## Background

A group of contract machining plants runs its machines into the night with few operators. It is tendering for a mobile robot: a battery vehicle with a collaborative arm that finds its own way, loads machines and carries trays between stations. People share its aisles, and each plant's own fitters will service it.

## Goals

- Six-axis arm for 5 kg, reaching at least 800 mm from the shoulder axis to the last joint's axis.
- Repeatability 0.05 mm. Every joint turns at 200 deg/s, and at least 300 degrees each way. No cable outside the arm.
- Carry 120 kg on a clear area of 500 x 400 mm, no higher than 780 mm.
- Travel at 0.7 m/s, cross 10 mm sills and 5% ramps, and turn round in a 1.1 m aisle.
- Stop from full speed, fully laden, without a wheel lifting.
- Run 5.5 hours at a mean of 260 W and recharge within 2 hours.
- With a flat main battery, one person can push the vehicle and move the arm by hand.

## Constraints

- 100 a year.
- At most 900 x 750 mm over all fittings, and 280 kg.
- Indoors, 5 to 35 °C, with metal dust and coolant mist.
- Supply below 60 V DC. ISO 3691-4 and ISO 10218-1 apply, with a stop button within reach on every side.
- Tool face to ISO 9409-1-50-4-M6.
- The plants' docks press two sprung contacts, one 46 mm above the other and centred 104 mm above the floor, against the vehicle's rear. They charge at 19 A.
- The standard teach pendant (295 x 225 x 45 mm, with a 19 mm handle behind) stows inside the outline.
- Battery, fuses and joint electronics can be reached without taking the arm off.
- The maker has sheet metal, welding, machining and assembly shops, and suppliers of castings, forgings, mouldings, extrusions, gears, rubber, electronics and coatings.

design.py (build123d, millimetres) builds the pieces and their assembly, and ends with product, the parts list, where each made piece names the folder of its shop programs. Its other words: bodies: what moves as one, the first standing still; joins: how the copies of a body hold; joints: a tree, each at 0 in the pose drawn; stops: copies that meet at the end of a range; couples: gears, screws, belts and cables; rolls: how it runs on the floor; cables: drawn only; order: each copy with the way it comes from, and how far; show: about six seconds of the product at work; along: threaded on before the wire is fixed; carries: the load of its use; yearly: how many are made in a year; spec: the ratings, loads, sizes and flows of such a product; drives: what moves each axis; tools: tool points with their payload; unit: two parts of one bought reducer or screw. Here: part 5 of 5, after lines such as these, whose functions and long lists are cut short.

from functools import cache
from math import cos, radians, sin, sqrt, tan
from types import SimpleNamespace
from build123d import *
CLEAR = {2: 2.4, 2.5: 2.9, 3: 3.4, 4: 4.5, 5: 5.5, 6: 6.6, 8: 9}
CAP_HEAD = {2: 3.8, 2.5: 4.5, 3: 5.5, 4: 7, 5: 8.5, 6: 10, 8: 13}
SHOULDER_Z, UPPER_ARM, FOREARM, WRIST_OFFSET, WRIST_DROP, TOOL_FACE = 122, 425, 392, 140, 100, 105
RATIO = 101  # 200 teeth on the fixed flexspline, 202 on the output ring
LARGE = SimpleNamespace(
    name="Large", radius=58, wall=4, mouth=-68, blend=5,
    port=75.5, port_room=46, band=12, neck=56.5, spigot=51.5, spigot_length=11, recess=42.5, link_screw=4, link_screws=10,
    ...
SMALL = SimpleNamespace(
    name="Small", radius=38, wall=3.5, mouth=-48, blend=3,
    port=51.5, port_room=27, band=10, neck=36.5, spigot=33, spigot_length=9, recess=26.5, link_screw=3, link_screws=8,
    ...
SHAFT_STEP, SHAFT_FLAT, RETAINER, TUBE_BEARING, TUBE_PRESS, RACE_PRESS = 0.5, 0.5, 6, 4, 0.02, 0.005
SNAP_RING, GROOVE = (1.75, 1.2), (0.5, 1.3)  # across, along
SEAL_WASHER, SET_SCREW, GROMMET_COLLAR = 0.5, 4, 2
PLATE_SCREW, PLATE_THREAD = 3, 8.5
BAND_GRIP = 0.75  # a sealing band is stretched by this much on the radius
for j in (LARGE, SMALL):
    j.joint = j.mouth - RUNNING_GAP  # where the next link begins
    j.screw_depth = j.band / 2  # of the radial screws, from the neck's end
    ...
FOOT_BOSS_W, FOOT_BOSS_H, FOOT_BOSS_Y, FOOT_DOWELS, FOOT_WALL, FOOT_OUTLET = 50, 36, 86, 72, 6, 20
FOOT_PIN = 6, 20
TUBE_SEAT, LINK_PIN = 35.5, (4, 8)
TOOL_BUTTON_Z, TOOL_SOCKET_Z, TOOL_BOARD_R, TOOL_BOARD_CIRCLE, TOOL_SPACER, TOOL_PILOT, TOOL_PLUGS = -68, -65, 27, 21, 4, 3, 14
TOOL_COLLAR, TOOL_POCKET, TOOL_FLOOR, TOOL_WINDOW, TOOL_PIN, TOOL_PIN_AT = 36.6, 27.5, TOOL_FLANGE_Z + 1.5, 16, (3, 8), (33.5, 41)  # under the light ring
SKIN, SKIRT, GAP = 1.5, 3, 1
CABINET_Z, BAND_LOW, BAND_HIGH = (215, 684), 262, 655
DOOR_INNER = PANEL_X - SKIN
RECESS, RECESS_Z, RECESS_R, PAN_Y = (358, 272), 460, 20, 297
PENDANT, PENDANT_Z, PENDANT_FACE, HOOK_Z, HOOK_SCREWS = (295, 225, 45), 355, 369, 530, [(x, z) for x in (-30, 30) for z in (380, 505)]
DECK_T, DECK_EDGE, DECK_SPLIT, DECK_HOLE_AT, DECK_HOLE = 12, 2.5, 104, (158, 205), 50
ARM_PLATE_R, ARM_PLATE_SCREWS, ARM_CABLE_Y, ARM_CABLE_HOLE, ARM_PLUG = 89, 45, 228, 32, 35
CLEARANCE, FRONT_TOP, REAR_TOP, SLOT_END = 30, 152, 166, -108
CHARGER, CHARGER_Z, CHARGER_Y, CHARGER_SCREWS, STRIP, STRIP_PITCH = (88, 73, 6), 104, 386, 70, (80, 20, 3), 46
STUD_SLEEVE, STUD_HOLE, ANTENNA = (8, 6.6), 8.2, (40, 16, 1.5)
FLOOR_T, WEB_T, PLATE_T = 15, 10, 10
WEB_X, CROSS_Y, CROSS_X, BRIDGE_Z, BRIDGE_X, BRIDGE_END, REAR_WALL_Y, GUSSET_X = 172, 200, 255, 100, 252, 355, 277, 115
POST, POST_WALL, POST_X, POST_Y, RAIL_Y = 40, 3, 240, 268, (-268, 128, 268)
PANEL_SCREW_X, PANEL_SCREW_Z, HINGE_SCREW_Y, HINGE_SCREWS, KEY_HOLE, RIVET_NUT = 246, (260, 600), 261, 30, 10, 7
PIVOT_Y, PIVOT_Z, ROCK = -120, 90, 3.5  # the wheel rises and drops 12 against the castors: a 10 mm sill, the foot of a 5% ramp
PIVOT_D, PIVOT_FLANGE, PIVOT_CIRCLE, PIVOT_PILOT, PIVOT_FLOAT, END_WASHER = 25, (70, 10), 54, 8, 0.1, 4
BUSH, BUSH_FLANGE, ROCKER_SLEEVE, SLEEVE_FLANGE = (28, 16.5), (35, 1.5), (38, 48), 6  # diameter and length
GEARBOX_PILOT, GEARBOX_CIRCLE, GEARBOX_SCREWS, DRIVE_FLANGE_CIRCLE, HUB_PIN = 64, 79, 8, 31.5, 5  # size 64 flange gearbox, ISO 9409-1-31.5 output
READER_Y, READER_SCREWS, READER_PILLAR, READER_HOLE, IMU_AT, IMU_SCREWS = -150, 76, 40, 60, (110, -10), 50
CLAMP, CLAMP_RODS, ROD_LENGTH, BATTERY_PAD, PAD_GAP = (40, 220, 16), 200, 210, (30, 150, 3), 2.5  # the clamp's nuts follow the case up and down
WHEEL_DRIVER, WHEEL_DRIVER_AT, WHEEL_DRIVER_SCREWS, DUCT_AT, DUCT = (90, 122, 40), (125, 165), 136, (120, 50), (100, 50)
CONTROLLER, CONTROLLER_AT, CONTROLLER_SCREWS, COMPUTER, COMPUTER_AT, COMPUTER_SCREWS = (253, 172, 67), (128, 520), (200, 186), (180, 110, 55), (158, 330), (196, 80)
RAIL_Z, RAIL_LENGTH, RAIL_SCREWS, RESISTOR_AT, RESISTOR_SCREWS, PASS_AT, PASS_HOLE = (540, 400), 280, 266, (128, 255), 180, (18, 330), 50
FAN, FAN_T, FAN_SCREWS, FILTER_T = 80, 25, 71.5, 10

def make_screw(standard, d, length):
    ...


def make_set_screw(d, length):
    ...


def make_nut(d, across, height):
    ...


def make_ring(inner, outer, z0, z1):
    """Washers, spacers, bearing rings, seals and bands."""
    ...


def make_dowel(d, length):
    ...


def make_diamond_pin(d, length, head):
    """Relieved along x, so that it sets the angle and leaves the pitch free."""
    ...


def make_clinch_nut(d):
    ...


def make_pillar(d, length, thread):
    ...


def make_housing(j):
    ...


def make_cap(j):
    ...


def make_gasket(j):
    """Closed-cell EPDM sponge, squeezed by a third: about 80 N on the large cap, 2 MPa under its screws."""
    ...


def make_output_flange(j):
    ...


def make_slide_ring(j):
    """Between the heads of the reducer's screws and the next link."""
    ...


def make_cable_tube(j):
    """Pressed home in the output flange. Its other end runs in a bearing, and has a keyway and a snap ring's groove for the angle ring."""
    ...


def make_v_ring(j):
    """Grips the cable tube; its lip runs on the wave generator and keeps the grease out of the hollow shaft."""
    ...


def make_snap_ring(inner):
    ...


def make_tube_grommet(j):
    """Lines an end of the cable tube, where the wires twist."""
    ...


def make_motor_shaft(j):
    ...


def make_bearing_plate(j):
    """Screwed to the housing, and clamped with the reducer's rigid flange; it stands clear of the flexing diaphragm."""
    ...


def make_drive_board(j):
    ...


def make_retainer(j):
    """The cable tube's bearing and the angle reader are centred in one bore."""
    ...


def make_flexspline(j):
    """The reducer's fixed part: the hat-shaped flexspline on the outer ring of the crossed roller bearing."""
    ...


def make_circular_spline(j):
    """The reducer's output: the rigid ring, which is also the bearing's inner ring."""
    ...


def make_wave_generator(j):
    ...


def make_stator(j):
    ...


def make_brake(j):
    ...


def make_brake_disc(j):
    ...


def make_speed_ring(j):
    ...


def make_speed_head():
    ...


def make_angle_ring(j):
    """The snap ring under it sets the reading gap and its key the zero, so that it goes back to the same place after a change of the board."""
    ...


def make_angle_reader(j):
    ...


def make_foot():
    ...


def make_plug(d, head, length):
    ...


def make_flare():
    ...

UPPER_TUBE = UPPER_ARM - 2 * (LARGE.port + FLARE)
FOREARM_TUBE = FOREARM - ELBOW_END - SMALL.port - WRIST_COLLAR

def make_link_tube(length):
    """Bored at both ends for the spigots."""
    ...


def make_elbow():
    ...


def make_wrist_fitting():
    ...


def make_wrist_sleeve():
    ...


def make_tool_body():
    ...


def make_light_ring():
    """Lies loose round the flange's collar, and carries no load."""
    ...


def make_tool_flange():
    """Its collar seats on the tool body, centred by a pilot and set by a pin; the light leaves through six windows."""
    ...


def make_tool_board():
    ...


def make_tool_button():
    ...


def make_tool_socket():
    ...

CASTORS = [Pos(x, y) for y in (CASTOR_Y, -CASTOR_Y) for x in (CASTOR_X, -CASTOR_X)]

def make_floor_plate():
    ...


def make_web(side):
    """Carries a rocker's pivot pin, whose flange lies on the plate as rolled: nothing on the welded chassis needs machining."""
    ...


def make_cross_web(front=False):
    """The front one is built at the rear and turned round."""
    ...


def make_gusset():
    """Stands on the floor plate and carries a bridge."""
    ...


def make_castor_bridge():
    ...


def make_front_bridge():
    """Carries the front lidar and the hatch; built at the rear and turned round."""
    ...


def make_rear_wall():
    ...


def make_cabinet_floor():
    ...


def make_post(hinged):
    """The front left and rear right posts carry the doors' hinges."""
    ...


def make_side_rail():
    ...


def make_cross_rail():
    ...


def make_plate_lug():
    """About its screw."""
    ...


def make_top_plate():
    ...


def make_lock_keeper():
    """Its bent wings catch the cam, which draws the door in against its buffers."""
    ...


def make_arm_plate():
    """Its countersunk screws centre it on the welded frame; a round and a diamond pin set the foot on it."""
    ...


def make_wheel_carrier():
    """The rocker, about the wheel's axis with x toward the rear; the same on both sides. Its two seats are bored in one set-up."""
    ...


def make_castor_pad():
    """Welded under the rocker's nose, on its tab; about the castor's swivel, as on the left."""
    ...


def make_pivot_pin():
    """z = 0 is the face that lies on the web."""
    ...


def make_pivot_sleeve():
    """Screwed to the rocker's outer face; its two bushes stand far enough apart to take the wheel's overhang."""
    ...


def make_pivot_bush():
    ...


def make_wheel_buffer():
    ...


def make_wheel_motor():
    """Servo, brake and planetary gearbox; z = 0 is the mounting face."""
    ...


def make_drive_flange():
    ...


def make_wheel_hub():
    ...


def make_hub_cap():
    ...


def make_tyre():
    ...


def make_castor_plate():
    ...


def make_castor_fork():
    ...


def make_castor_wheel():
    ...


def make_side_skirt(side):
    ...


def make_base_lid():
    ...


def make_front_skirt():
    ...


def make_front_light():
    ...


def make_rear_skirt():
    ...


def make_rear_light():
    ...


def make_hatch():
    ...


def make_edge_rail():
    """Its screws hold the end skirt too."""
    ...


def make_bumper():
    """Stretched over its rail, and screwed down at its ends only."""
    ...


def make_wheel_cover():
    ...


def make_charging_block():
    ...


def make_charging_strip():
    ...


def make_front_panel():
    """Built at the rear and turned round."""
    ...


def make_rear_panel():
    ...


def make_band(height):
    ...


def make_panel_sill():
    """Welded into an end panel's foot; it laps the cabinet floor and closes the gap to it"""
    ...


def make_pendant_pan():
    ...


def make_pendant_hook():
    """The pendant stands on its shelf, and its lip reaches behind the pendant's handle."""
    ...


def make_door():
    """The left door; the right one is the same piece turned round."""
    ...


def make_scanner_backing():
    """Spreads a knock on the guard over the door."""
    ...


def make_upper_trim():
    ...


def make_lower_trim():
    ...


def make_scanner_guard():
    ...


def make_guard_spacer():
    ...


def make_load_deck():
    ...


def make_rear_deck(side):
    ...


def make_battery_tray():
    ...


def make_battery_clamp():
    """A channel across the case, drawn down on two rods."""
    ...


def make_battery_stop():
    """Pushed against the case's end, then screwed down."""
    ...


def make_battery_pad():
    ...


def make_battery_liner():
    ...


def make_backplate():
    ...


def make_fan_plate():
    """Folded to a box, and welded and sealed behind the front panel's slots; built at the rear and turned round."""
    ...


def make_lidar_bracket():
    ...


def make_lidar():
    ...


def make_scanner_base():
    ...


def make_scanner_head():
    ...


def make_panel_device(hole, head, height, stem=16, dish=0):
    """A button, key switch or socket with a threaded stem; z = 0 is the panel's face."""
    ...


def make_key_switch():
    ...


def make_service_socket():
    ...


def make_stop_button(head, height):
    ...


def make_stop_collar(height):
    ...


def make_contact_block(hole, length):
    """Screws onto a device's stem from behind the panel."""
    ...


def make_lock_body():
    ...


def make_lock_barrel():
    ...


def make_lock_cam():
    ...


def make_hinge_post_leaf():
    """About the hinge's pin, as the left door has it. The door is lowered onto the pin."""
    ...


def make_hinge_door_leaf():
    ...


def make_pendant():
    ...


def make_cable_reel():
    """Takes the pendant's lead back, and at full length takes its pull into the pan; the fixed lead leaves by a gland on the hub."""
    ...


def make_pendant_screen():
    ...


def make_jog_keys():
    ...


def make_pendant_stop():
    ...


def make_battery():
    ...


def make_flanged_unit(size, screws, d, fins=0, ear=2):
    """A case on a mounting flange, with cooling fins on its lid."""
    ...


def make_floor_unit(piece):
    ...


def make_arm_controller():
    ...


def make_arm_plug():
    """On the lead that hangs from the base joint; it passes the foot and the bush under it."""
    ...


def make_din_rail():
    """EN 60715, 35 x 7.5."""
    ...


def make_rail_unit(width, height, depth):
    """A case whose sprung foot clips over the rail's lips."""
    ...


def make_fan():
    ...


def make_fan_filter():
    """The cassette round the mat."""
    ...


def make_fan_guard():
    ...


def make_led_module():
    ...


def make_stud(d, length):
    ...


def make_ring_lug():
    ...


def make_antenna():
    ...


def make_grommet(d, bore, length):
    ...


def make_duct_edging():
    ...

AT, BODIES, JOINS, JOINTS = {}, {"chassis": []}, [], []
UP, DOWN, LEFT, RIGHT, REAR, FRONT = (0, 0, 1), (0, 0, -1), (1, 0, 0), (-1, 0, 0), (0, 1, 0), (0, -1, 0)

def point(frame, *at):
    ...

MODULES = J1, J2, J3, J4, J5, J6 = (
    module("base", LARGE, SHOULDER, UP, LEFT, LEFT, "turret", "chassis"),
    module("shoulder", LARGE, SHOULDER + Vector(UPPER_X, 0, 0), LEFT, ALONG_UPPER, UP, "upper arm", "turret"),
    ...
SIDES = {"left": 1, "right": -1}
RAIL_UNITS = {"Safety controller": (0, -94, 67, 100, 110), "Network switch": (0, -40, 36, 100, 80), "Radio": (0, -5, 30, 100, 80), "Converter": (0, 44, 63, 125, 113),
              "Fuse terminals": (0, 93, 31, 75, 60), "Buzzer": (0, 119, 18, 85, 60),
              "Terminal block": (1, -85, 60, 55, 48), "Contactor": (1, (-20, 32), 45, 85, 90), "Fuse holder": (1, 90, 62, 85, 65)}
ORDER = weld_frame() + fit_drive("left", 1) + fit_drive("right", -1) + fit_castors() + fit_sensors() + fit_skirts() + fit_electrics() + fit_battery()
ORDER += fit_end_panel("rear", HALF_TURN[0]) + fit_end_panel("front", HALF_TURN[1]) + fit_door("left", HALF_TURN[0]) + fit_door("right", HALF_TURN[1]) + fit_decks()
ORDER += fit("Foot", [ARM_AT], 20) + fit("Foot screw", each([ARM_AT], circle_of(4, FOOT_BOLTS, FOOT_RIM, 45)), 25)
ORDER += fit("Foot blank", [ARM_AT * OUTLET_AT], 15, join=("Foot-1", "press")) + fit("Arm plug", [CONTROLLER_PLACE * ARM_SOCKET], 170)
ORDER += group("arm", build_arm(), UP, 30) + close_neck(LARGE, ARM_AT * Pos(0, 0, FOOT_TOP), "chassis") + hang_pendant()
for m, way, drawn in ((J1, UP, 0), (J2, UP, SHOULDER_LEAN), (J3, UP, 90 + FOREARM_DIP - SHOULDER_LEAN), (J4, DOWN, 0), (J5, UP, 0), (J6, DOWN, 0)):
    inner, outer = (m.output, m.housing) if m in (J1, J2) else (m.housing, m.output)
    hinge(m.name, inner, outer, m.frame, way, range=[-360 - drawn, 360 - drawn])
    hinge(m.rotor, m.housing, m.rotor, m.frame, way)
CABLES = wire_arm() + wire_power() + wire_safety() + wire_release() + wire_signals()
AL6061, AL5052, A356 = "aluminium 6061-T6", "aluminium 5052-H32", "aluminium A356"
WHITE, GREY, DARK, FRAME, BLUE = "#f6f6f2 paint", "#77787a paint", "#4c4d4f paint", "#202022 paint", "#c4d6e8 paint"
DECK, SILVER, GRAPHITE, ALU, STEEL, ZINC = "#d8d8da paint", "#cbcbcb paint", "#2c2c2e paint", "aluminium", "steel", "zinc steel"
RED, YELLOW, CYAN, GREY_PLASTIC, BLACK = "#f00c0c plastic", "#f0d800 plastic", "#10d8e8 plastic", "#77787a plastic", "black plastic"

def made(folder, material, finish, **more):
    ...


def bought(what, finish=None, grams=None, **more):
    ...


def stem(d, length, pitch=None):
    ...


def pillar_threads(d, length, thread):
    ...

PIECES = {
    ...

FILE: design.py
    "Small pillar": bought("hexagon pillar M2.5 x 20", "brass", 2.6, threads=pillar_threads(SMALL.pillar_screw, SMALL.pillar, SMALL.pillar_thread)),
    "Small upper pillar": bought("hexagon pillar M2.5 x 10", "brass", 1.3, threads=pillar_threads(SMALL.pillar_screw, SMALL.upper_pillar, SMALL.pillar_thread)),
    "Small band": bought("flat silicone sealing band 71.5 x 10", "#c4d6e8 rubber", 3, material="silicone"),
    "Small grommet": bought("silicone grommet for a 10 mm bore", "black rubber", 0.4, material="silicone"),
    "Small sealing washer": bought("nylon sealing washer 2.6 x 4.5 x 0.5", "white plastic", 0.01, material="nylon"),
    "Small gear screw": bought("ISO4762 M3x20"),
    "Small output screw": bought("ISO4762 M3x10"),
    "Small brake screw": bought("ISO4762 M2x16"),
    "Small retainer screw": bought("ISO4762 M2.5x10"),
    "Small link screw": bought("ISO10642 M3x8"),
    "Small cap screw": bought("ISO4762 M2.5x12"),
    "Speed read head": bought("incremental encoder read head, 3.3 V", BLACK, 1),
    "Reader screw": bought("ISO4762 M2x8"),
    "Bearing plate screw": bought("ISO10642 M3x10"),
    "Set screw": bought("ISO4026 M2x4"),
    "Upper tube": made("upper_tube", AL6061, SILVER),
    "Forearm tube": made("forearm_tube", AL6061, SILVER),
    "Link pin": bought("ISO2338 4x8", SILVER),
    "Flare": made("flare", AL6061, SILVER),
    "Elbow": made("elbow", A356, BLUE),
    "Wrist fitting": made("wrist_fitting", AL6061, SILVER),
    "Wrist sleeve": made("wrist_sleeve", AL6061, BLUE),
    "Tool body": made("tool_body", AL6061, GRAPHITE),
    "Tool flange": made("tool_flange", AL6061, GRAPHITE),
    "Tool pin": bought("ISO2338 3x8"),
    "Light ring": made("light_ring", "PC", CYAN),
    "Tool board": made("tool_board", "FR4", "green plastic"),
    "Tool board spacer": bought("nylon spacer 2.7 x 5 x 4", "white plastic", 0.1),
    "Tool board screw": bought("ISO4762 M2.5x10"),
    "Tool flange screw": bought("ISO4762 M2.5x16"),
    "Tool button": bought("teach button M10 x 1, 24 V", "white plastic", 4, threads=stem(10, 14, 1)),
    "Tool socket": bought("tool socket M8 x 1, 24 V 0.6 A", "chrome", 6, threads=stem(8, 13, 1)),
}


def copies(piece, places):
    return [at * piece for at in places]


if __name__ == "__main__":
    assembly = Compound(children=[
        *copies(make_floor_plate(), AT["Floor plate"]),  # Floor plate
        *copies(make_web(1), AT["Left web"]),  # Left web
        *copies(make_web(-1), AT["Right web"]),  # Right web
        *copies(make_cross_web(), AT["Cross web"]),  # Cross web
        *copies(make_cross_web(front=True), AT["Front web"]),  # Front web
        *copies(make_gusset(), AT["Gusset"]),  # Gusset
        *copies(make_castor_bridge(), AT["Castor bridge"]),  # Castor bridge
        *copies(make_front_bridge(), AT["Front bridge"]),  # Front bridge
        *copies(make_rear_wall(), AT["Rear wall"]),  # Rear wall
        *copies(make_cabinet_floor(), AT["Cabinet floor"]),  # Cabinet floor
        *copies(make_side_rail(), AT["Side rail"]),  # Side rail
        *copies(make_cross_rail(), AT["Cross rail"]),  # Cross rail
        *copies(make_plate_lug(), AT["Plate lug"]),  # Plate lug
        *copies(make_lock_keeper(), AT["Lock keeper"]),  # Lock keeper
        *copies(make_top_plate(), AT["Top plate"]),  # Top plate
        *copies(make_post(True), AT["Hinge post"]),  # Hinge post
        *copies(make_post(False), AT["Lock post"]),  # Lock post
        *copies(make_ring(2.5, RIVET_NUT / 2, -11, 0), AT["Rivet nut"]),  # Rivet nut
        *copies(make_duct_edging(), AT["Duct edging"]),  # Duct edging
        *copies(make_grommet(ARM_CABLE_HOLE, ARM_CABLE_HOLE - 4, PLATE_T + 1), AT["Arm cable grommet"]),  # Arm cable grommet
        *copies(make_grommet(PASS_HOLE, PASS_HOLE - 4, SKIRT + 1.5), AT["Backplate grommet"]),  # Backplate grommet
        *copies(make_arm_plate(), AT["Arm plate"]),  # Arm plate
        *copies(make_screw("ISO10642", 8, 20), AT["Arm plate screw"]),  # Arm plate screw
        *copies(make_dowel(*FOOT_PIN), AT["Foot dowel"]),  # Foot dowel
        *copies(make_diamond_pin(*FOOT_PIN, FOOT_PIN[1] - DECK_T), AT["Foot diamond pin"]),  # Foot diamond pin
        *copies(make_castor_plate(), AT["Castor plate"]),  # Castor plate
        *copies(make_castor_fork(), AT["Castor fork"]),  # Castor fork
        *copies(make_castor_wheel(), AT["Castor wheel"]),  # Castor wheel
        *copies(make_screw("ISO4762", 8, 16), AT["Castor screw"]),  # Castor screw
        *copies(make_wheel_carrier(), AT["Wheel carrier"]),  # Wheel carrier
        *copies(make_castor_pad(), AT["Castor pad"]),  # Castor pad
        *copies(make_pivot_pin(), AT["Pivot pin"]),  # Pivot pin
        *copies(make_screw("ISO4762", 8, 20), AT["Pivot screw"]),  # Pivot screw
        *copies(make_pivot_sleeve(), AT["Pivot sleeve"]),  # Pivot sleeve
        *copies(make_pivot_bush(), AT["Pivot bush"]),  # Pivot bush
        *copies(make_screw("ISO4762", 6, 16), AT["Sleeve screw"]),  # Sleeve screw
        *copies(make_ring(CLEAR[8] / 2, BUSH_FLANGE[0] / 2, 0, END_WASHER), AT["Pivot washer"]),  # Pivot washer
        *copies(make_screw("ISO4762", 8, 16), AT["Pivot end screw"]),  # Pivot end screw
        *copies(make_wheel_buffer(), AT["Wheel buffer"]),  # Wheel buffer
        *copies(make_wheel_motor(), AT["Wheel motor"]),  # Wheel motor
        *copies(make_drive_flange(), AT["Drive flange"]),  # Drive flange
        *copies(make_screw("ISO4762", 4, 16), AT["Gearbox screw"]),  # Gearbox screw
        *copies(make_wheel_hub(), AT["Wheel hub"]),  # Wheel hub
        *copies(make_dowel(HUB_PIN, 12), AT["Hub pin"]),  # Hub pin
        *copies(make_tyre(), AT["Tyre"]),  # Tyre
        *copies(make_screw("ISO4762", 5, 20), AT["Hub screw"]),  # Hub screw
        *copies(make_hub_cap(), AT["Hub cap"]),  # Hub cap
        *copies(make_screw("ISO7380", 4, 12), AT["Hub cap screw"]),  # Hub cap screw
        *copies(make_pillar(5, READER_PILLAR, 10), AT["Code reader pillar"]),  # Code reader pillar
        *copies(make_flanged_unit((62, 62, 40), (READER_SCREWS, 0), 5, ear=4), AT["Code reader"]),  # Code reader
        *copies(make_screw("ISO4762", 5, 12), AT["Code reader screw"]),  # Code reader screw
        *copies(make_base_lid(), AT["Base lid"]),  # Base lid
        *copies(make_screw("ISO7380", 4, 12), AT["Lid screw"]),  # Lid screw
        *copies(make_lidar_bracket(), AT["Lidar bracket"]),  # Lidar bracket
        *copies(make_lidar(), AT["Lidar"]),  # Lidar
        *copies(make_screw("ISO4762", 4, 8), AT["Lidar screw"]),  # Lidar screw
        *copies(make_screw("ISO4762", 4, 10), AT["Bracket screw"]),  # Bracket screw
        *copies(make_pillar(4, FRONT_TOP - SKIN - BRIDGE_Z - PLATE_T, 8), AT["Hatch pillar"]),  # Hatch pillar
        *copies(make_side_skirt(1), AT["Left skirt"]),  # Left skirt
        *copies(make_side_skirt(-1), AT["Right skirt"]),  # Right skirt

        *copies(make_clinch_nut(4), AT["Clinch nut M4"]),  # Clinch nut M4
        *copies(make_clinch_nut(5), AT["Clinch nut M5"]),  # Clinch nut M5
        *copies(make_stop_collar(10), AT["Base stop collar"]),  # Base stop collar
        *copies(make_stop_collar(3), AT["Stop collar"]),  # Stop collar
        *copies(make_stop_button(40, 19), AT["Base stop button"]),  # Base stop button
        *copies(make_stop_button(31, 15), AT["Stop button"]),  # Stop button
        *copies(make_contact_block(22, 30), AT["Contact block"]),  # Contact block
        *copies(make_contact_block(19, 28), AT["Lamp block"]),  # Lamp block
        *copies(make_panel_device(19, 24, 2.5, dish=0.5), AT["Red button"]),  # Red button
        *copies(make_panel_device(19, 24, 2.5, dish=0.5), AT["Green button"]),  # Green button
        *copies(make_panel_device(19, 24, 2.5, dish=0.5), AT["Yellow button"]),  # Yellow button
        *copies(make_key_switch(), AT["Key switch"]),  # Key switch
        *copies(make_service_socket(), AT["Service socket"]),  # Service socket
        *copies(make_panel_device(22, 36, 8, dish=1), AT["Power switch"]),  # Power switch
        *copies(make_screw("ISO10642", 4, 12), AT["Skirt screw"]),  # Skirt screw
        *copies(make_front_skirt(), AT["Front skirt"]),  # Front skirt
        *copies(make_rear_skirt(), AT["Rear skirt"]),  # Rear skirt
        *copies(make_front_light(), AT["Front light"]),  # Front light
        *copies(make_rear_light(), AT["Rear light"]),  # Rear light
        *copies(make_led_module(), AT["LED module"]),  # LED module
        *copies(make_antenna(), AT["Antenna"]),  # Antenna
        *copies(make_pillar(5, CHARGER_Y - SKIRT - BRIDGE_END, 8), AT["Charging pillar"]),  # Charging pillar
        *copies(make_charging_block(), AT["Charging block"]),  # Charging block
        *copies(make_screw("ISO10642", 5, 20), AT["Charging block screw"]),  # Charging block screw
        *copies(make_charging_strip(), AT["Charging strip"]),  # Charging strip
        *copies(make_stud(5, 20), AT["Charging stud"]),  # Charging stud
        *copies(make_ring(2.65, STUD_SLEEVE[0] / 2, 0, STUD_SLEEVE[1]), AT["Charging sleeve"]),  # Charging sleeve
        *copies(make_ring_lug(), AT["Charging lug"]),  # Charging lug
        *copies(make_ring(2.65, 5.5, 0, 1.2), AT["Charging spring washer"]),  # Charging spring washer
        *copies(make_nut(5, 8, 4.7), AT["Charging nut"]),  # Charging nut
        *copies(make_hatch(), AT["Hatch"]),  # Hatch
        *copies(make_screw("ISO7380", 4, 8), AT["Hatch screw"]),  # Hatch screw
        *copies(make_edge_rail(), AT["Edge rail"]),  # Edge rail
        *copies(make_screw("ISO10642", 4, 16), AT["Rail screw"]),  # Rail screw
        *copies(make_bumper(), AT["Safety edge"]),  # Safety edge
        *copies(make_screw("ISO4762", 4, 20), AT["Edge screw"]),  # Edge screw
        *copies(make_wheel_cover(), AT["Wheel cover"]),  # Wheel cover
        *copies(make_screw("ISO4762", 4, 16), AT["Cover screw"]),  # Cover screw
        *copies(make_backplate(), AT["Backplate"]),  # Backplate
        *copies(make_arm_controller(), AT["Arm controller"]),  # Arm controller
        *copies(make_arm_plug(), AT["Arm plug"]),  # Arm plug
        *copies(make_flanged_unit(COMPUTER, COMPUTER_SCREWS, 4, fins=14), AT["Navigation computer"]),  # Navigation computer
        *copies(make_flanged_unit((160, 40, 20), (RESISTOR_SCREWS, 0), 4), AT["Braking resistor"]),  # Braking resistor
        *copies(make_screw("ISO4762", 4, 8), AT["Unit screw"]),  # Unit screw
        *copies(make_din_rail(), AT["DIN rail"]),  # DIN rail
        *copies(make_rail_unit(*RAIL_UNITS["Safety controller"][2:]), AT["Safety controller"]),  # Safety controller
        *copies(make_rail_unit(*RAIL_UNITS["Network switch"][2:]), AT["Network switch"]),  # Network switch
        *copies(make_rail_unit(*RAIL_UNITS["Radio"][2:]), AT["Radio"]),  # Radio
        *copies(make_rail_unit(*RAIL_UNITS["Converter"][2:]), AT["Converter"]),  # Converter
        *copies(make_rail_unit(*RAIL_UNITS["Fuse terminals"][2:]), AT["Fuse terminals"]),  # Fuse terminals
        *copies(make_rail_unit(*RAIL_UNITS["Buzzer"][2:]), AT["Buzzer"]),  # Buzzer
        *copies(make_rail_unit(*RAIL_UNITS["Terminal block"][2:]), AT["Terminal block"]),  # Terminal block
        *copies(make_rail_unit(*RAIL_UNITS["Contactor"][2:]), AT["Contactor"]),  # Contactor
        *copies(make_rail_unit(*RAIL_UNITS["Fuse holder"][2:]), AT["Fuse holder"]),  # Fuse holder
        *copies(make_screw("ISO4762", 5, 10), AT["Plate screw"]),  # Plate screw
        *copies(make_ring(2.65, 5, 0, 1), AT["Washer M5"]),  # Washer M5
        *copies(make_fan_plate(), AT["Fan plate"]),  # Fan plate
        *copies(make_fan_filter(), AT["Fan filter"]),  # Fan filter
        *copies(make_ring(0, FAN / 2 - 2, 0, FILTER_T - 1), AT["Filter mat"]),  # Filter mat
        *copies(make_fan(), AT["Fan"]),  # Fan
        *copies(make_fan_guard(), AT["Fan guard"]),  # Fan guard
        *copies(make_screw("ISO4762", 4, 40), AT["Fan screw"]),  # Fan screw
        *copies(make_flanged_unit(WHEEL_DRIVER, (0, WHEEL_DRIVER_SCREWS), 4, fins=8), AT["Wheel driver"]),  # Wheel driver
        *copies(make_flanged_unit((36, 36, 22), (IMU_SCREWS, 0), 4), AT["Inertial sensor"]),  # Inertial sensor
        *copies(make_battery_tray(), AT["Battery tray"]),  # Battery tray
        *copies(make_battery_liner(), AT["Battery liner"]),  # Battery liner
        *copies(make_battery(), AT["Battery"]),  # Battery
        *copies(make_battery_clamp(), AT["Battery clamp"]),  # Battery clamp
        *copies(make_battery_pad(), AT["Battery pad"]),  # Battery pad
        *copies(make_screw("ISO10642", 4, 12), AT["Tray screw"]),  # Tray screw
        *copies(make_battery_stop(), AT["Battery stop"]),  # Battery stop
        *copies(make_screw("ISO4762", 5, 12), AT["Stop screw"]),  # Stop screw
        *copies(make_ring(0, 3, -ROD_LENGTH, 0), AT["Battery rod"]),  # Battery rod
        *copies(make_ring(3.2, 6, 0, 1.6), AT["Washer M6"]),  # Washer M6
        *copies(make_nut(6, 10, 7), AT["Clamp nut"]),  # Clamp nut
        *copies(make_floor_unit("Charge relay"), AT["Charge relay"]),  # Charge relay
        *copies(make_floor_unit("Release battery"), AT["Release battery"]),  # Release battery
        *copies(make_floor_unit("Release diodes"), AT["Release diodes"]),  # Release diodes
        *copies(make_front_panel(), AT["Front panel"]),  # Front panel
        *copies(make_rear_panel(), AT["Rear panel"]),  # Rear panel
        *copies(make_panel_sill(), AT["Panel sill"]),  # Panel sill
        *copies(make_pendant_pan(), AT["Pendant pan"]),  # Pendant pan
        *copies(make_pendant_hook(), AT["Pendant hook"]),  # Pendant hook
        *copies(make_screw("ISO7380", 4, 8), AT["Hook screw"]),  # Hook screw
        *copies(make_ring(0, 10, 0, PENDANT_FACE - PENDANT[2] - PAN_Y - SKIN), AT["Pendant buffer"]),  # Pendant buffer
        *copies(make_cable_reel(), AT["Cable reel"]),  # Cable reel
        *copies(make_screw("ISO7380", 3, 6), AT["Reel screw"]),  # Reel screw
        *copies(make_grommet(14, 9, 4), AT["Grommet"]),  # Grommet
        *copies(make_band(BAND_LOW - CABINET_Z[0]), AT["Lower band"]),  # Lower band
        *copies(make_band(CABINET_Z[1] - BAND_HIGH), AT["Upper band"]),  # Upper band
        *copies(make_screw("ISO4762", 5, 8), AT["Panel screw"]),  # Panel screw
        *copies(make_door(), AT["Door"]),  # Door
        *copies(make_hinge_post_leaf(), AT["Hinge post leaf"]),  # Hinge post leaf
        *copies(make_hinge_door_leaf(), AT["Hinge door leaf"]),  # Hinge door leaf
        *copies(make_upper_trim(), AT["Upper trim"]),  # Upper trim
        *copies(make_lower_trim(), AT["Lower trim"]),  # Lower trim
        *copies(make_scanner_base(), AT["Scanner base"]),  # Scanner base
        *copies(make_scanner_head(), AT["Scanner head"]),  # Scanner head
        *copies(make_screw("ISO4762", 3, 16), AT["Scanner screw"]),  # Scanner screw
        *copies(make_scanner_backing(), AT["Scanner backing"]),  # Scanner backing
        *copies(make_guard_spacer(), AT["Guard spacer"]),  # Guard spacer
        *copies(make_scanner_guard(), AT["Scanner guard"]),  # Scanner guard
        *copies(make_screw("ISO10642", 4, 55), AT["Guard screw"]),  # Guard screw
        *copies(make_lock_body(), AT["Lock body"]),  # Lock body
        *copies(make_lock_barrel(), AT["Lock barrel"]),  # Lock barrel
        *copies(make_nut(22, 27, 5), AT["Lock nut"]),  # Lock nut
        *copies(make_ring(0, 6, 0, DOOR_INNER - POST_X - POST / 2 + 1), AT["Door buffer"]),  # Door buffer
        *copies(make_screw("ISO4762", 5, 16), AT["Hinge screw"]),  # Hinge screw
        *copies(make_lock_cam(), AT["Lock cam"]),  # Lock cam
        *copies(make_screw("ISO7380", 5, 10), AT["Cam screw"]),  # Cam screw
        *copies(make_rear_deck(1), AT["Left rear deck"]),  # Left rear deck
        *copies(make_rear_deck(-1), AT["Right rear deck"]),  # Right rear deck
        *copies(make_screw("ISO4762", 4, 12), AT["Rear deck screw"]),  # Rear deck screw
        *copies(make_plug(DECK_HOLE, DECK_HOLE + 3, 8), AT["Deck grommet"]),  # Deck grommet
        *copies(make_load_deck(), AT["Load deck"]),  # Load deck
        *copies(make_screw("ISO4762", 6, 14), AT["Deck screw"]),  # Deck screw
        *copies(make_screw("ISO4762", 8, 20), AT["Foot screw"]),  # Foot screw
        *copies(make_pendant(), AT["Pendant"]),  # Pendant
        *copies(make_pendant_screen(), AT["Pendant screen"]),  # Pendant screen
        *copies(make_jog_keys(), AT["Jog keys"]),  # Jog keys
        *copies(make_ring(12, 20, 0, 3), AT["Pendant stop collar"]),  # Pendant stop collar
        *copies(make_pendant_stop(), AT["Pendant stop"]),  # Pendant stop
        *copies(make_foot(), AT["Foot"]),  # Foot
        *copies(make_plug(FOOT_OUTLET, FOOT_OUTLET + 5, 7), AT["Foot blank"]),  # Foot blank
        *copies(make_housing(LARGE), AT["Large housing"]),  # Large housing
        *copies(make_cap(LARGE), AT["Large cap"]),  # Large cap
        *copies(make_gasket(LARGE), AT["Large gasket"]),  # Large gasket
        *copies(make_output_flange(LARGE), AT["Large output flange"]),  # Large output flange
        *copies(make_slide_ring(LARGE), AT["Large slide ring"]),  # Large slide ring
        *copies(make_cable_tube(LARGE), AT["Large cable tube"]),  # Large cable tube
        *copies(make_motor_shaft(LARGE), AT["Large motor shaft"]),  # Large motor shaft
        *copies(make_bearing_plate(LARGE), AT["Large bearing plate"]),  # Large bearing plate
        *copies(make_drive_board(LARGE), AT["Large drive board"]),  # Large drive board
        *copies(make_retainer(LARGE), AT["Large retainer"]),  # Large retainer
        *copies(make_flexspline(LARGE), AT["Large flexspline"]),  # Large flexspline
        *copies(make_circular_spline(LARGE), AT["Large circular spline"]),  # Large circular spline
        *copies(make_wave_generator(LARGE), AT["Large wave generator"]),  # Large wave generator
        *copies(make_stator(LARGE), AT["Large stator"]),  # Large stator
        *copies(make_ring(LARGE.rotor_seat, LARGE.air_gap - 0.4, *LARGE.stack), AT["Large rotor"]),  # Large rotor
        *copies(make_ring(LARGE.shaft, LARGE.race_split, 0, LARGE.race_width), AT["Large bearing inner"]),  # Large bearing inner
        *copies(make_ring(LARGE.race_split + 0.05, LARGE.race, 0, LARGE.race_width), AT["Large bearing outer"]),  # Large bearing outer
        *copies(make_snap_ring(LARGE.plate_groove[0] - SNAP_RING[0]), AT["Large bore ring"]),  # Large bore ring
        *copies(make_snap_ring(LARGE.shaft_groove[0]), AT["Large shaft ring"]),  # Large shaft ring
        *copies(make_snap_ring(LARGE.tube_groove[0]), AT["Large tube ring"]),  # Large tube ring
        *copies(make_ring(LARGE.seal - 0.3, LARGE.race - 0.2, 0, 1), AT["Large preload spring"]),  # Large preload spring
        *copies(make_ring(LARGE.shaft, LARGE.seal, 0, LARGE.seal_width), AT["Large shaft seal"]),  # Large shaft seal
        *copies(make_v_ring(LARGE), AT["Large V-ring"]),  # Large V-ring
        *copies(make_ring(LARGE.tube, LARGE.tube_split, 0, TUBE_BEARING), AT["Large tube bearing inner"]),  # Large tube bearing inner
        *copies(make_ring(LARGE.tube_split + 0.05, LARGE.tube_race, 0, TUBE_BEARING), AT["Large tube bearing outer"]),  # Large tube bearing outer
        *copies(make_brake(LARGE), AT["Large brake"]),  # Large brake
        *copies(make_brake_disc(LARGE), AT["Large brake disc"]),  # Large brake disc
        *copies(make_speed_ring(LARGE), AT["Large speed ring"]),  # Large speed ring
        *copies(make_angle_ring(LARGE), AT["Large angle ring"]),  # Large angle ring
        *copies(make_angle_reader(LARGE), AT["Large angle reader"]),  # Large angle reader
        *copies(make_pillar(LARGE.pillar_screw, LARGE.pillar, LARGE.pillar_thread), AT["Large pillar"]),  # Large pillar
        *copies(make_pillar(LARGE.pillar_screw, LARGE.upper_pillar, LARGE.pillar_thread), AT["Large upper pillar"]),  # Large upper pillar
        *copies(make_ring(LARGE.neck - BAND_GRIP, LARGE.radius - 0.2, 0.1 - LARGE.band, -0.1), AT["Large band"]),  # Large band
        *copies(make_tube_grommet(LARGE), AT["Large grommet"]),  # Large grommet
        *copies(make_ring(LARGE.cap_screw / 2 + 0.05, CAP_HEAD[LARGE.cap_screw] / 2, 0, SEAL_WASHER), AT["Large sealing washer"]),  # Large sealing washer
        *copies(make_screw("ISO4762", 4, 30), AT["Large gear screw"]),  # Large gear screw
        *copies(make_screw("ISO4762", 4, 14), AT["Large output screw"]),  # Large output screw
        *copies(make_screw("ISO4762", 3, 25), AT["Large brake screw"]),  # Large brake screw
        *copies(make_screw("ISO4762", 3, 12), AT["Large retainer screw"]),  # Large retainer screw
        *copies(make_screw("ISO10642", 4, 12), AT["Large link screw"]),  # Large link screw
        *copies(make_screw("ISO4762", 3, 12), AT["Large cap screw"]),  # Large cap screw
        *copies(make_housing(SMALL), AT["Small housing"]),  # Small housing
        *copies(make_cap(SMALL), AT["Small cap"]),  # Small cap
        *copies(make_gasket(SMALL), AT["Small gasket"]),  # Small gasket
        *copies(make_output_flange(SMALL), AT["Small output flange"]),  # Small output flange
        *copies(make_slide_ring(SMALL), AT["Small slide ring"]),  # Small slide ring
        *copies(make_cable_tube(SMALL), AT["Small cable tube"]),  # Small cable tube
        *copies(make_motor_shaft(SMALL), AT["Small motor shaft"]),  # Small motor shaft
        *copies(make_bearing_plate(SMALL), AT["Small bearing plate"]),  # Small bearing plate
        *copies(make_drive_board(SMALL), AT["Small drive board"]),  # Small drive board
        *copies(make_retainer(SMALL), AT["Small retainer"]),  # Small retainer
        *copies(make_flexspline(SMALL), AT["Small flexspline"]),  # Small flexspline
        *copies(make_circular_spline(SMALL), AT["Small circular spline"]),  # Small circular spline
        *copies(make_wave_generator(SMALL), AT["Small wave generator"]),  # Small wave generator
        *copies(make_stator(SMALL), AT["Small stator"]),  # Small stator
        *copies(make_ring(SMALL.rotor_seat, SMALL.air_gap - 0.4, *SMALL.stack), AT["Small rotor"]),  # Small rotor
        *copies(make_ring(SMALL.shaft, SMALL.race_split, 0, SMALL.race_width), AT["Small bearing inner"]),  # Small bearing inner
        *copies(make_ring(SMALL.race_split + 0.05, SMALL.race, 0, SMALL.race_width), AT["Small bearing outer"]),  # Small bearing outer
        *copies(make_snap_ring(SMALL.plate_groove[0] - SNAP_RING[0]), AT["Small bore ring"]),  # Small bore ring
        *copies(make_snap_ring(SMALL.shaft_groove[0]), AT["Small shaft ring"]),  # Small shaft ring
        *copies(make_snap_ring(SMALL.tube_groove[0]), AT["Small tube ring"]),  # Small tube ring
        *copies(make_ring(SMALL.seal - 0.3, SMALL.race - 0.2, 0, 1), AT["Small preload spring"]),  # Small preload spring
        *copies(make_ring(SMALL.shaft, SMALL.seal, 0, SMALL.seal_width), AT["Small shaft seal"]),  # Small shaft seal
        *copies(make_v_ring(SMALL), AT["Small V-ring"]),  # Small V-ring
        *copies(make_ring(SMALL.tube, SMALL.tube_split, 0, TUBE_BEARING), AT["Small tube bearing inner"]),  # Small tube bearing inner
        *copies(make_ring(SMALL.tube_split + 0.05, SMALL.tube_race, 0, TUBE_BEARING), AT["Small tube bearing outer"]),  # Small tube bearing outer
        *copies(make_brake(SMALL), AT["Small brake"]),  # Small brake
        *copies(make_brake_disc(SMALL), AT["Small brake disc"]),  # Small brake disc
        *copies(make_speed_ring(SMALL), AT["Small speed ring"]),  # Small speed ring
        *copies(make_angle_ring(SMALL), AT["Small angle ring"]),  # Small angle ring
        *copies(make_angle_reader(SMALL), AT["Small angle reader"]),  # Small angle reader
        *copies(make_pillar(SMALL.pillar_screw, SMALL.pillar, SMALL.pillar_thread), AT["Small pillar"]),  # Small pillar
        *copies(make_pillar(SMALL.pillar_screw, SMALL.upper_pillar, SMALL.pillar_thread), AT["Small upper pillar"]),  # Small upper pillar
        *copies(make_ring(SMALL.neck - BAND_GRIP, SMALL.radius - 0.2, 0.1 - SMALL.band, -0.1), AT["Small band"]),  # Small band
        *copies(make_tube_grommet(SMALL), AT["Small grommet"]),  # Small grommet
        *copies(make_ring(SMALL.cap_screw / 2 + 0.05, CAP_HEAD[SMALL.cap_screw] / 2, 0, SEAL_WASHER), AT["Small sealing washer"]),  # Small sealing washer
        *copies(make_screw("ISO4762", 3, 20), AT["Small gear screw"]),  # Small gear screw
        *copies(make_screw("ISO4762", 3, 10), AT["Small output screw"]),  # Small output screw
        *copies(make_screw("ISO4762", 2, 16), AT["Small brake screw"]),  # Small brake screw
        *copies(make_screw("ISO4762", 2.5, 10), AT["Small retainer screw"]),  # Small retainer screw
        *copies(make_screw("ISO10642", 3, 8), AT["Small link screw"]),  # Small link screw
        *copies(make_screw("ISO4762", 2.5, 12), AT["Small cap screw"]),  # Small cap screw
        *copies(make_speed_head(), AT["Speed read head"]),  # Speed read head
        *copies(make_screw("ISO4762", 2, 8), AT["Reader screw"]),  # Reader screw
        *copies(make_screw("ISO10642", PLATE_SCREW, 10), AT["Bearing plate screw"]),  # Bearing plate screw
        *copies(make_set_screw(2, SET_SCREW), AT["Set screw"]),  # Set screw
        *copies(make_link_tube(UPPER_TUBE), AT["Upper tube"]),  # Upper tube
        *copies(make_link_tube(FOREARM_TUBE), AT["Forearm tube"]),  # Forearm tube
        *copies(make_dowel(*LINK_PIN), AT["Link pin"]),  # Link pin
        *copies(make_flare(), AT["Flare"]),  # Flare
        *copies(make_elbow(), AT["Elbow"]),  # Elbow
        *copies(make_wrist_fitting(), AT["Wrist fitting"]),  # Wrist fitting
        *copies(make_wrist_sleeve(), AT["Wrist sleeve"]),  # Wrist sleeve
        *copies(make_tool_body(), AT["Tool body"]),  # Tool body
        *copies(make_tool_flange(), AT["Tool flange"]),  # Tool flange
        *copies(make_dowel(*TOOL_PIN), AT["Tool pin"]),  # Tool pin
        *copies(make_light_ring(), AT["Light ring"]),  # Light ring
        *copies(make_tool_board(), AT["Tool board"]),  # Tool board
        *copies(make_ring(1.35, 2.5, 0, TOOL_SPACER), AT["Tool board spacer"]),  # Tool board spacer
        *copies(make_screw("ISO4762", 2.5, 10), AT["Tool board screw"]),  # Tool board screw
        *copies(make_screw("ISO4762", 2.5, 16), AT["Tool flange screw"]),  # Tool flange screw
        *copies(make_tool_button(), AT["Tool button"]),  # Tool button
        *copies(make_tool_socket(), AT["Tool socket"]),  # Tool socket
    ])

product = {
    "name": "Mobile collaborative robot",
    "yearly": 100,
    "pieces": PIECES,
    "bodies": BODIES,
    "joins": JOINS,
    "joints": JOINTS,
    "couples": [{"follows": m.rotor, "drive": m.name, "ratio": -RATIO if m in (J1, J2) else RATIO, "between": [m.gear[2], m.gear[0 if m in (J1, J2) else 1]], "unit": True} for m in MODULES],
    "stops": [{"joint": name + " carrier", "at": at, "between": [f"Wheel buffer-{2 * k + n}", "Floor plate-1"]} for k, name in enumerate(SIDES) for n, at in ((1, ROCK), (2, -ROCK))],
    # The small reducers bear a mean of 14 and peaks of 36
    "drives": [{"joint": m.name, "by": m.motor, "rated": 125 if m.j is LARGE else 14, "peak": 155 if m.j is LARGE else 36, "speed": 225, "brake": True} for m in MODULES]
              + [{"joint": name + " wheel", "by": [f"Wheel motor-{k}", f"Drive flange-{k}"], "rated": 20, "peak": 50, "speed": 573, "brake": True} for k, name in enumerate(SIDES, 1)],
    "tools": [{"on": "Tool flange-1", "at": point(J6.out, 0, 0, -TOOL_FACE), "payload_kg": 5}],
    "rolls": {"along": list(FRONT), "wheels": [[name + " wheel", f"Tyre-{k}"] for k, name in enumerate(SIDES, 1)] + [[f"castor {k}", f"Castor wheel-{k}"] for k in range(1, len(CASTORS) + 1)]},
    "carries": [{"on": ["Load deck-1"], "newtons": 1180}],
    "cables": CABLES,
    "order": ORDER,
    "show": [{"move": {"roll": 400}, "seconds": 1.5},
             {"move": {"base": 90, "shoulder": 15, "elbow": -35, "wrist 1": 20, "wrist 2": -45}, "seconds": 1.3},
             {"move": {"shoulder": 25, "elbow": -30, "wrist 1": 5, "wrist 2": 0, "wrist 3": 360}, "seconds": 1.2},
             {"move": {"base": 0, "shoulder": -5, "elbow": -5, "wrist 1": 100, "wrist 2": 0, "wrist 3": 180}, "seconds": 1.4},
             {"move": {"shoulder": 0, "elbow": 0, "wrist 1": 0, "wrist 3": 0, "roll": 0}, "seconds": 1.4}],
    "spec": {"size": [None, 800, None], "grams": 252000, "volts": 51.2, "watts": 260, "run_hours": 5.5, "mates": [["Tool flange-1", "PCD 50"]]},
}
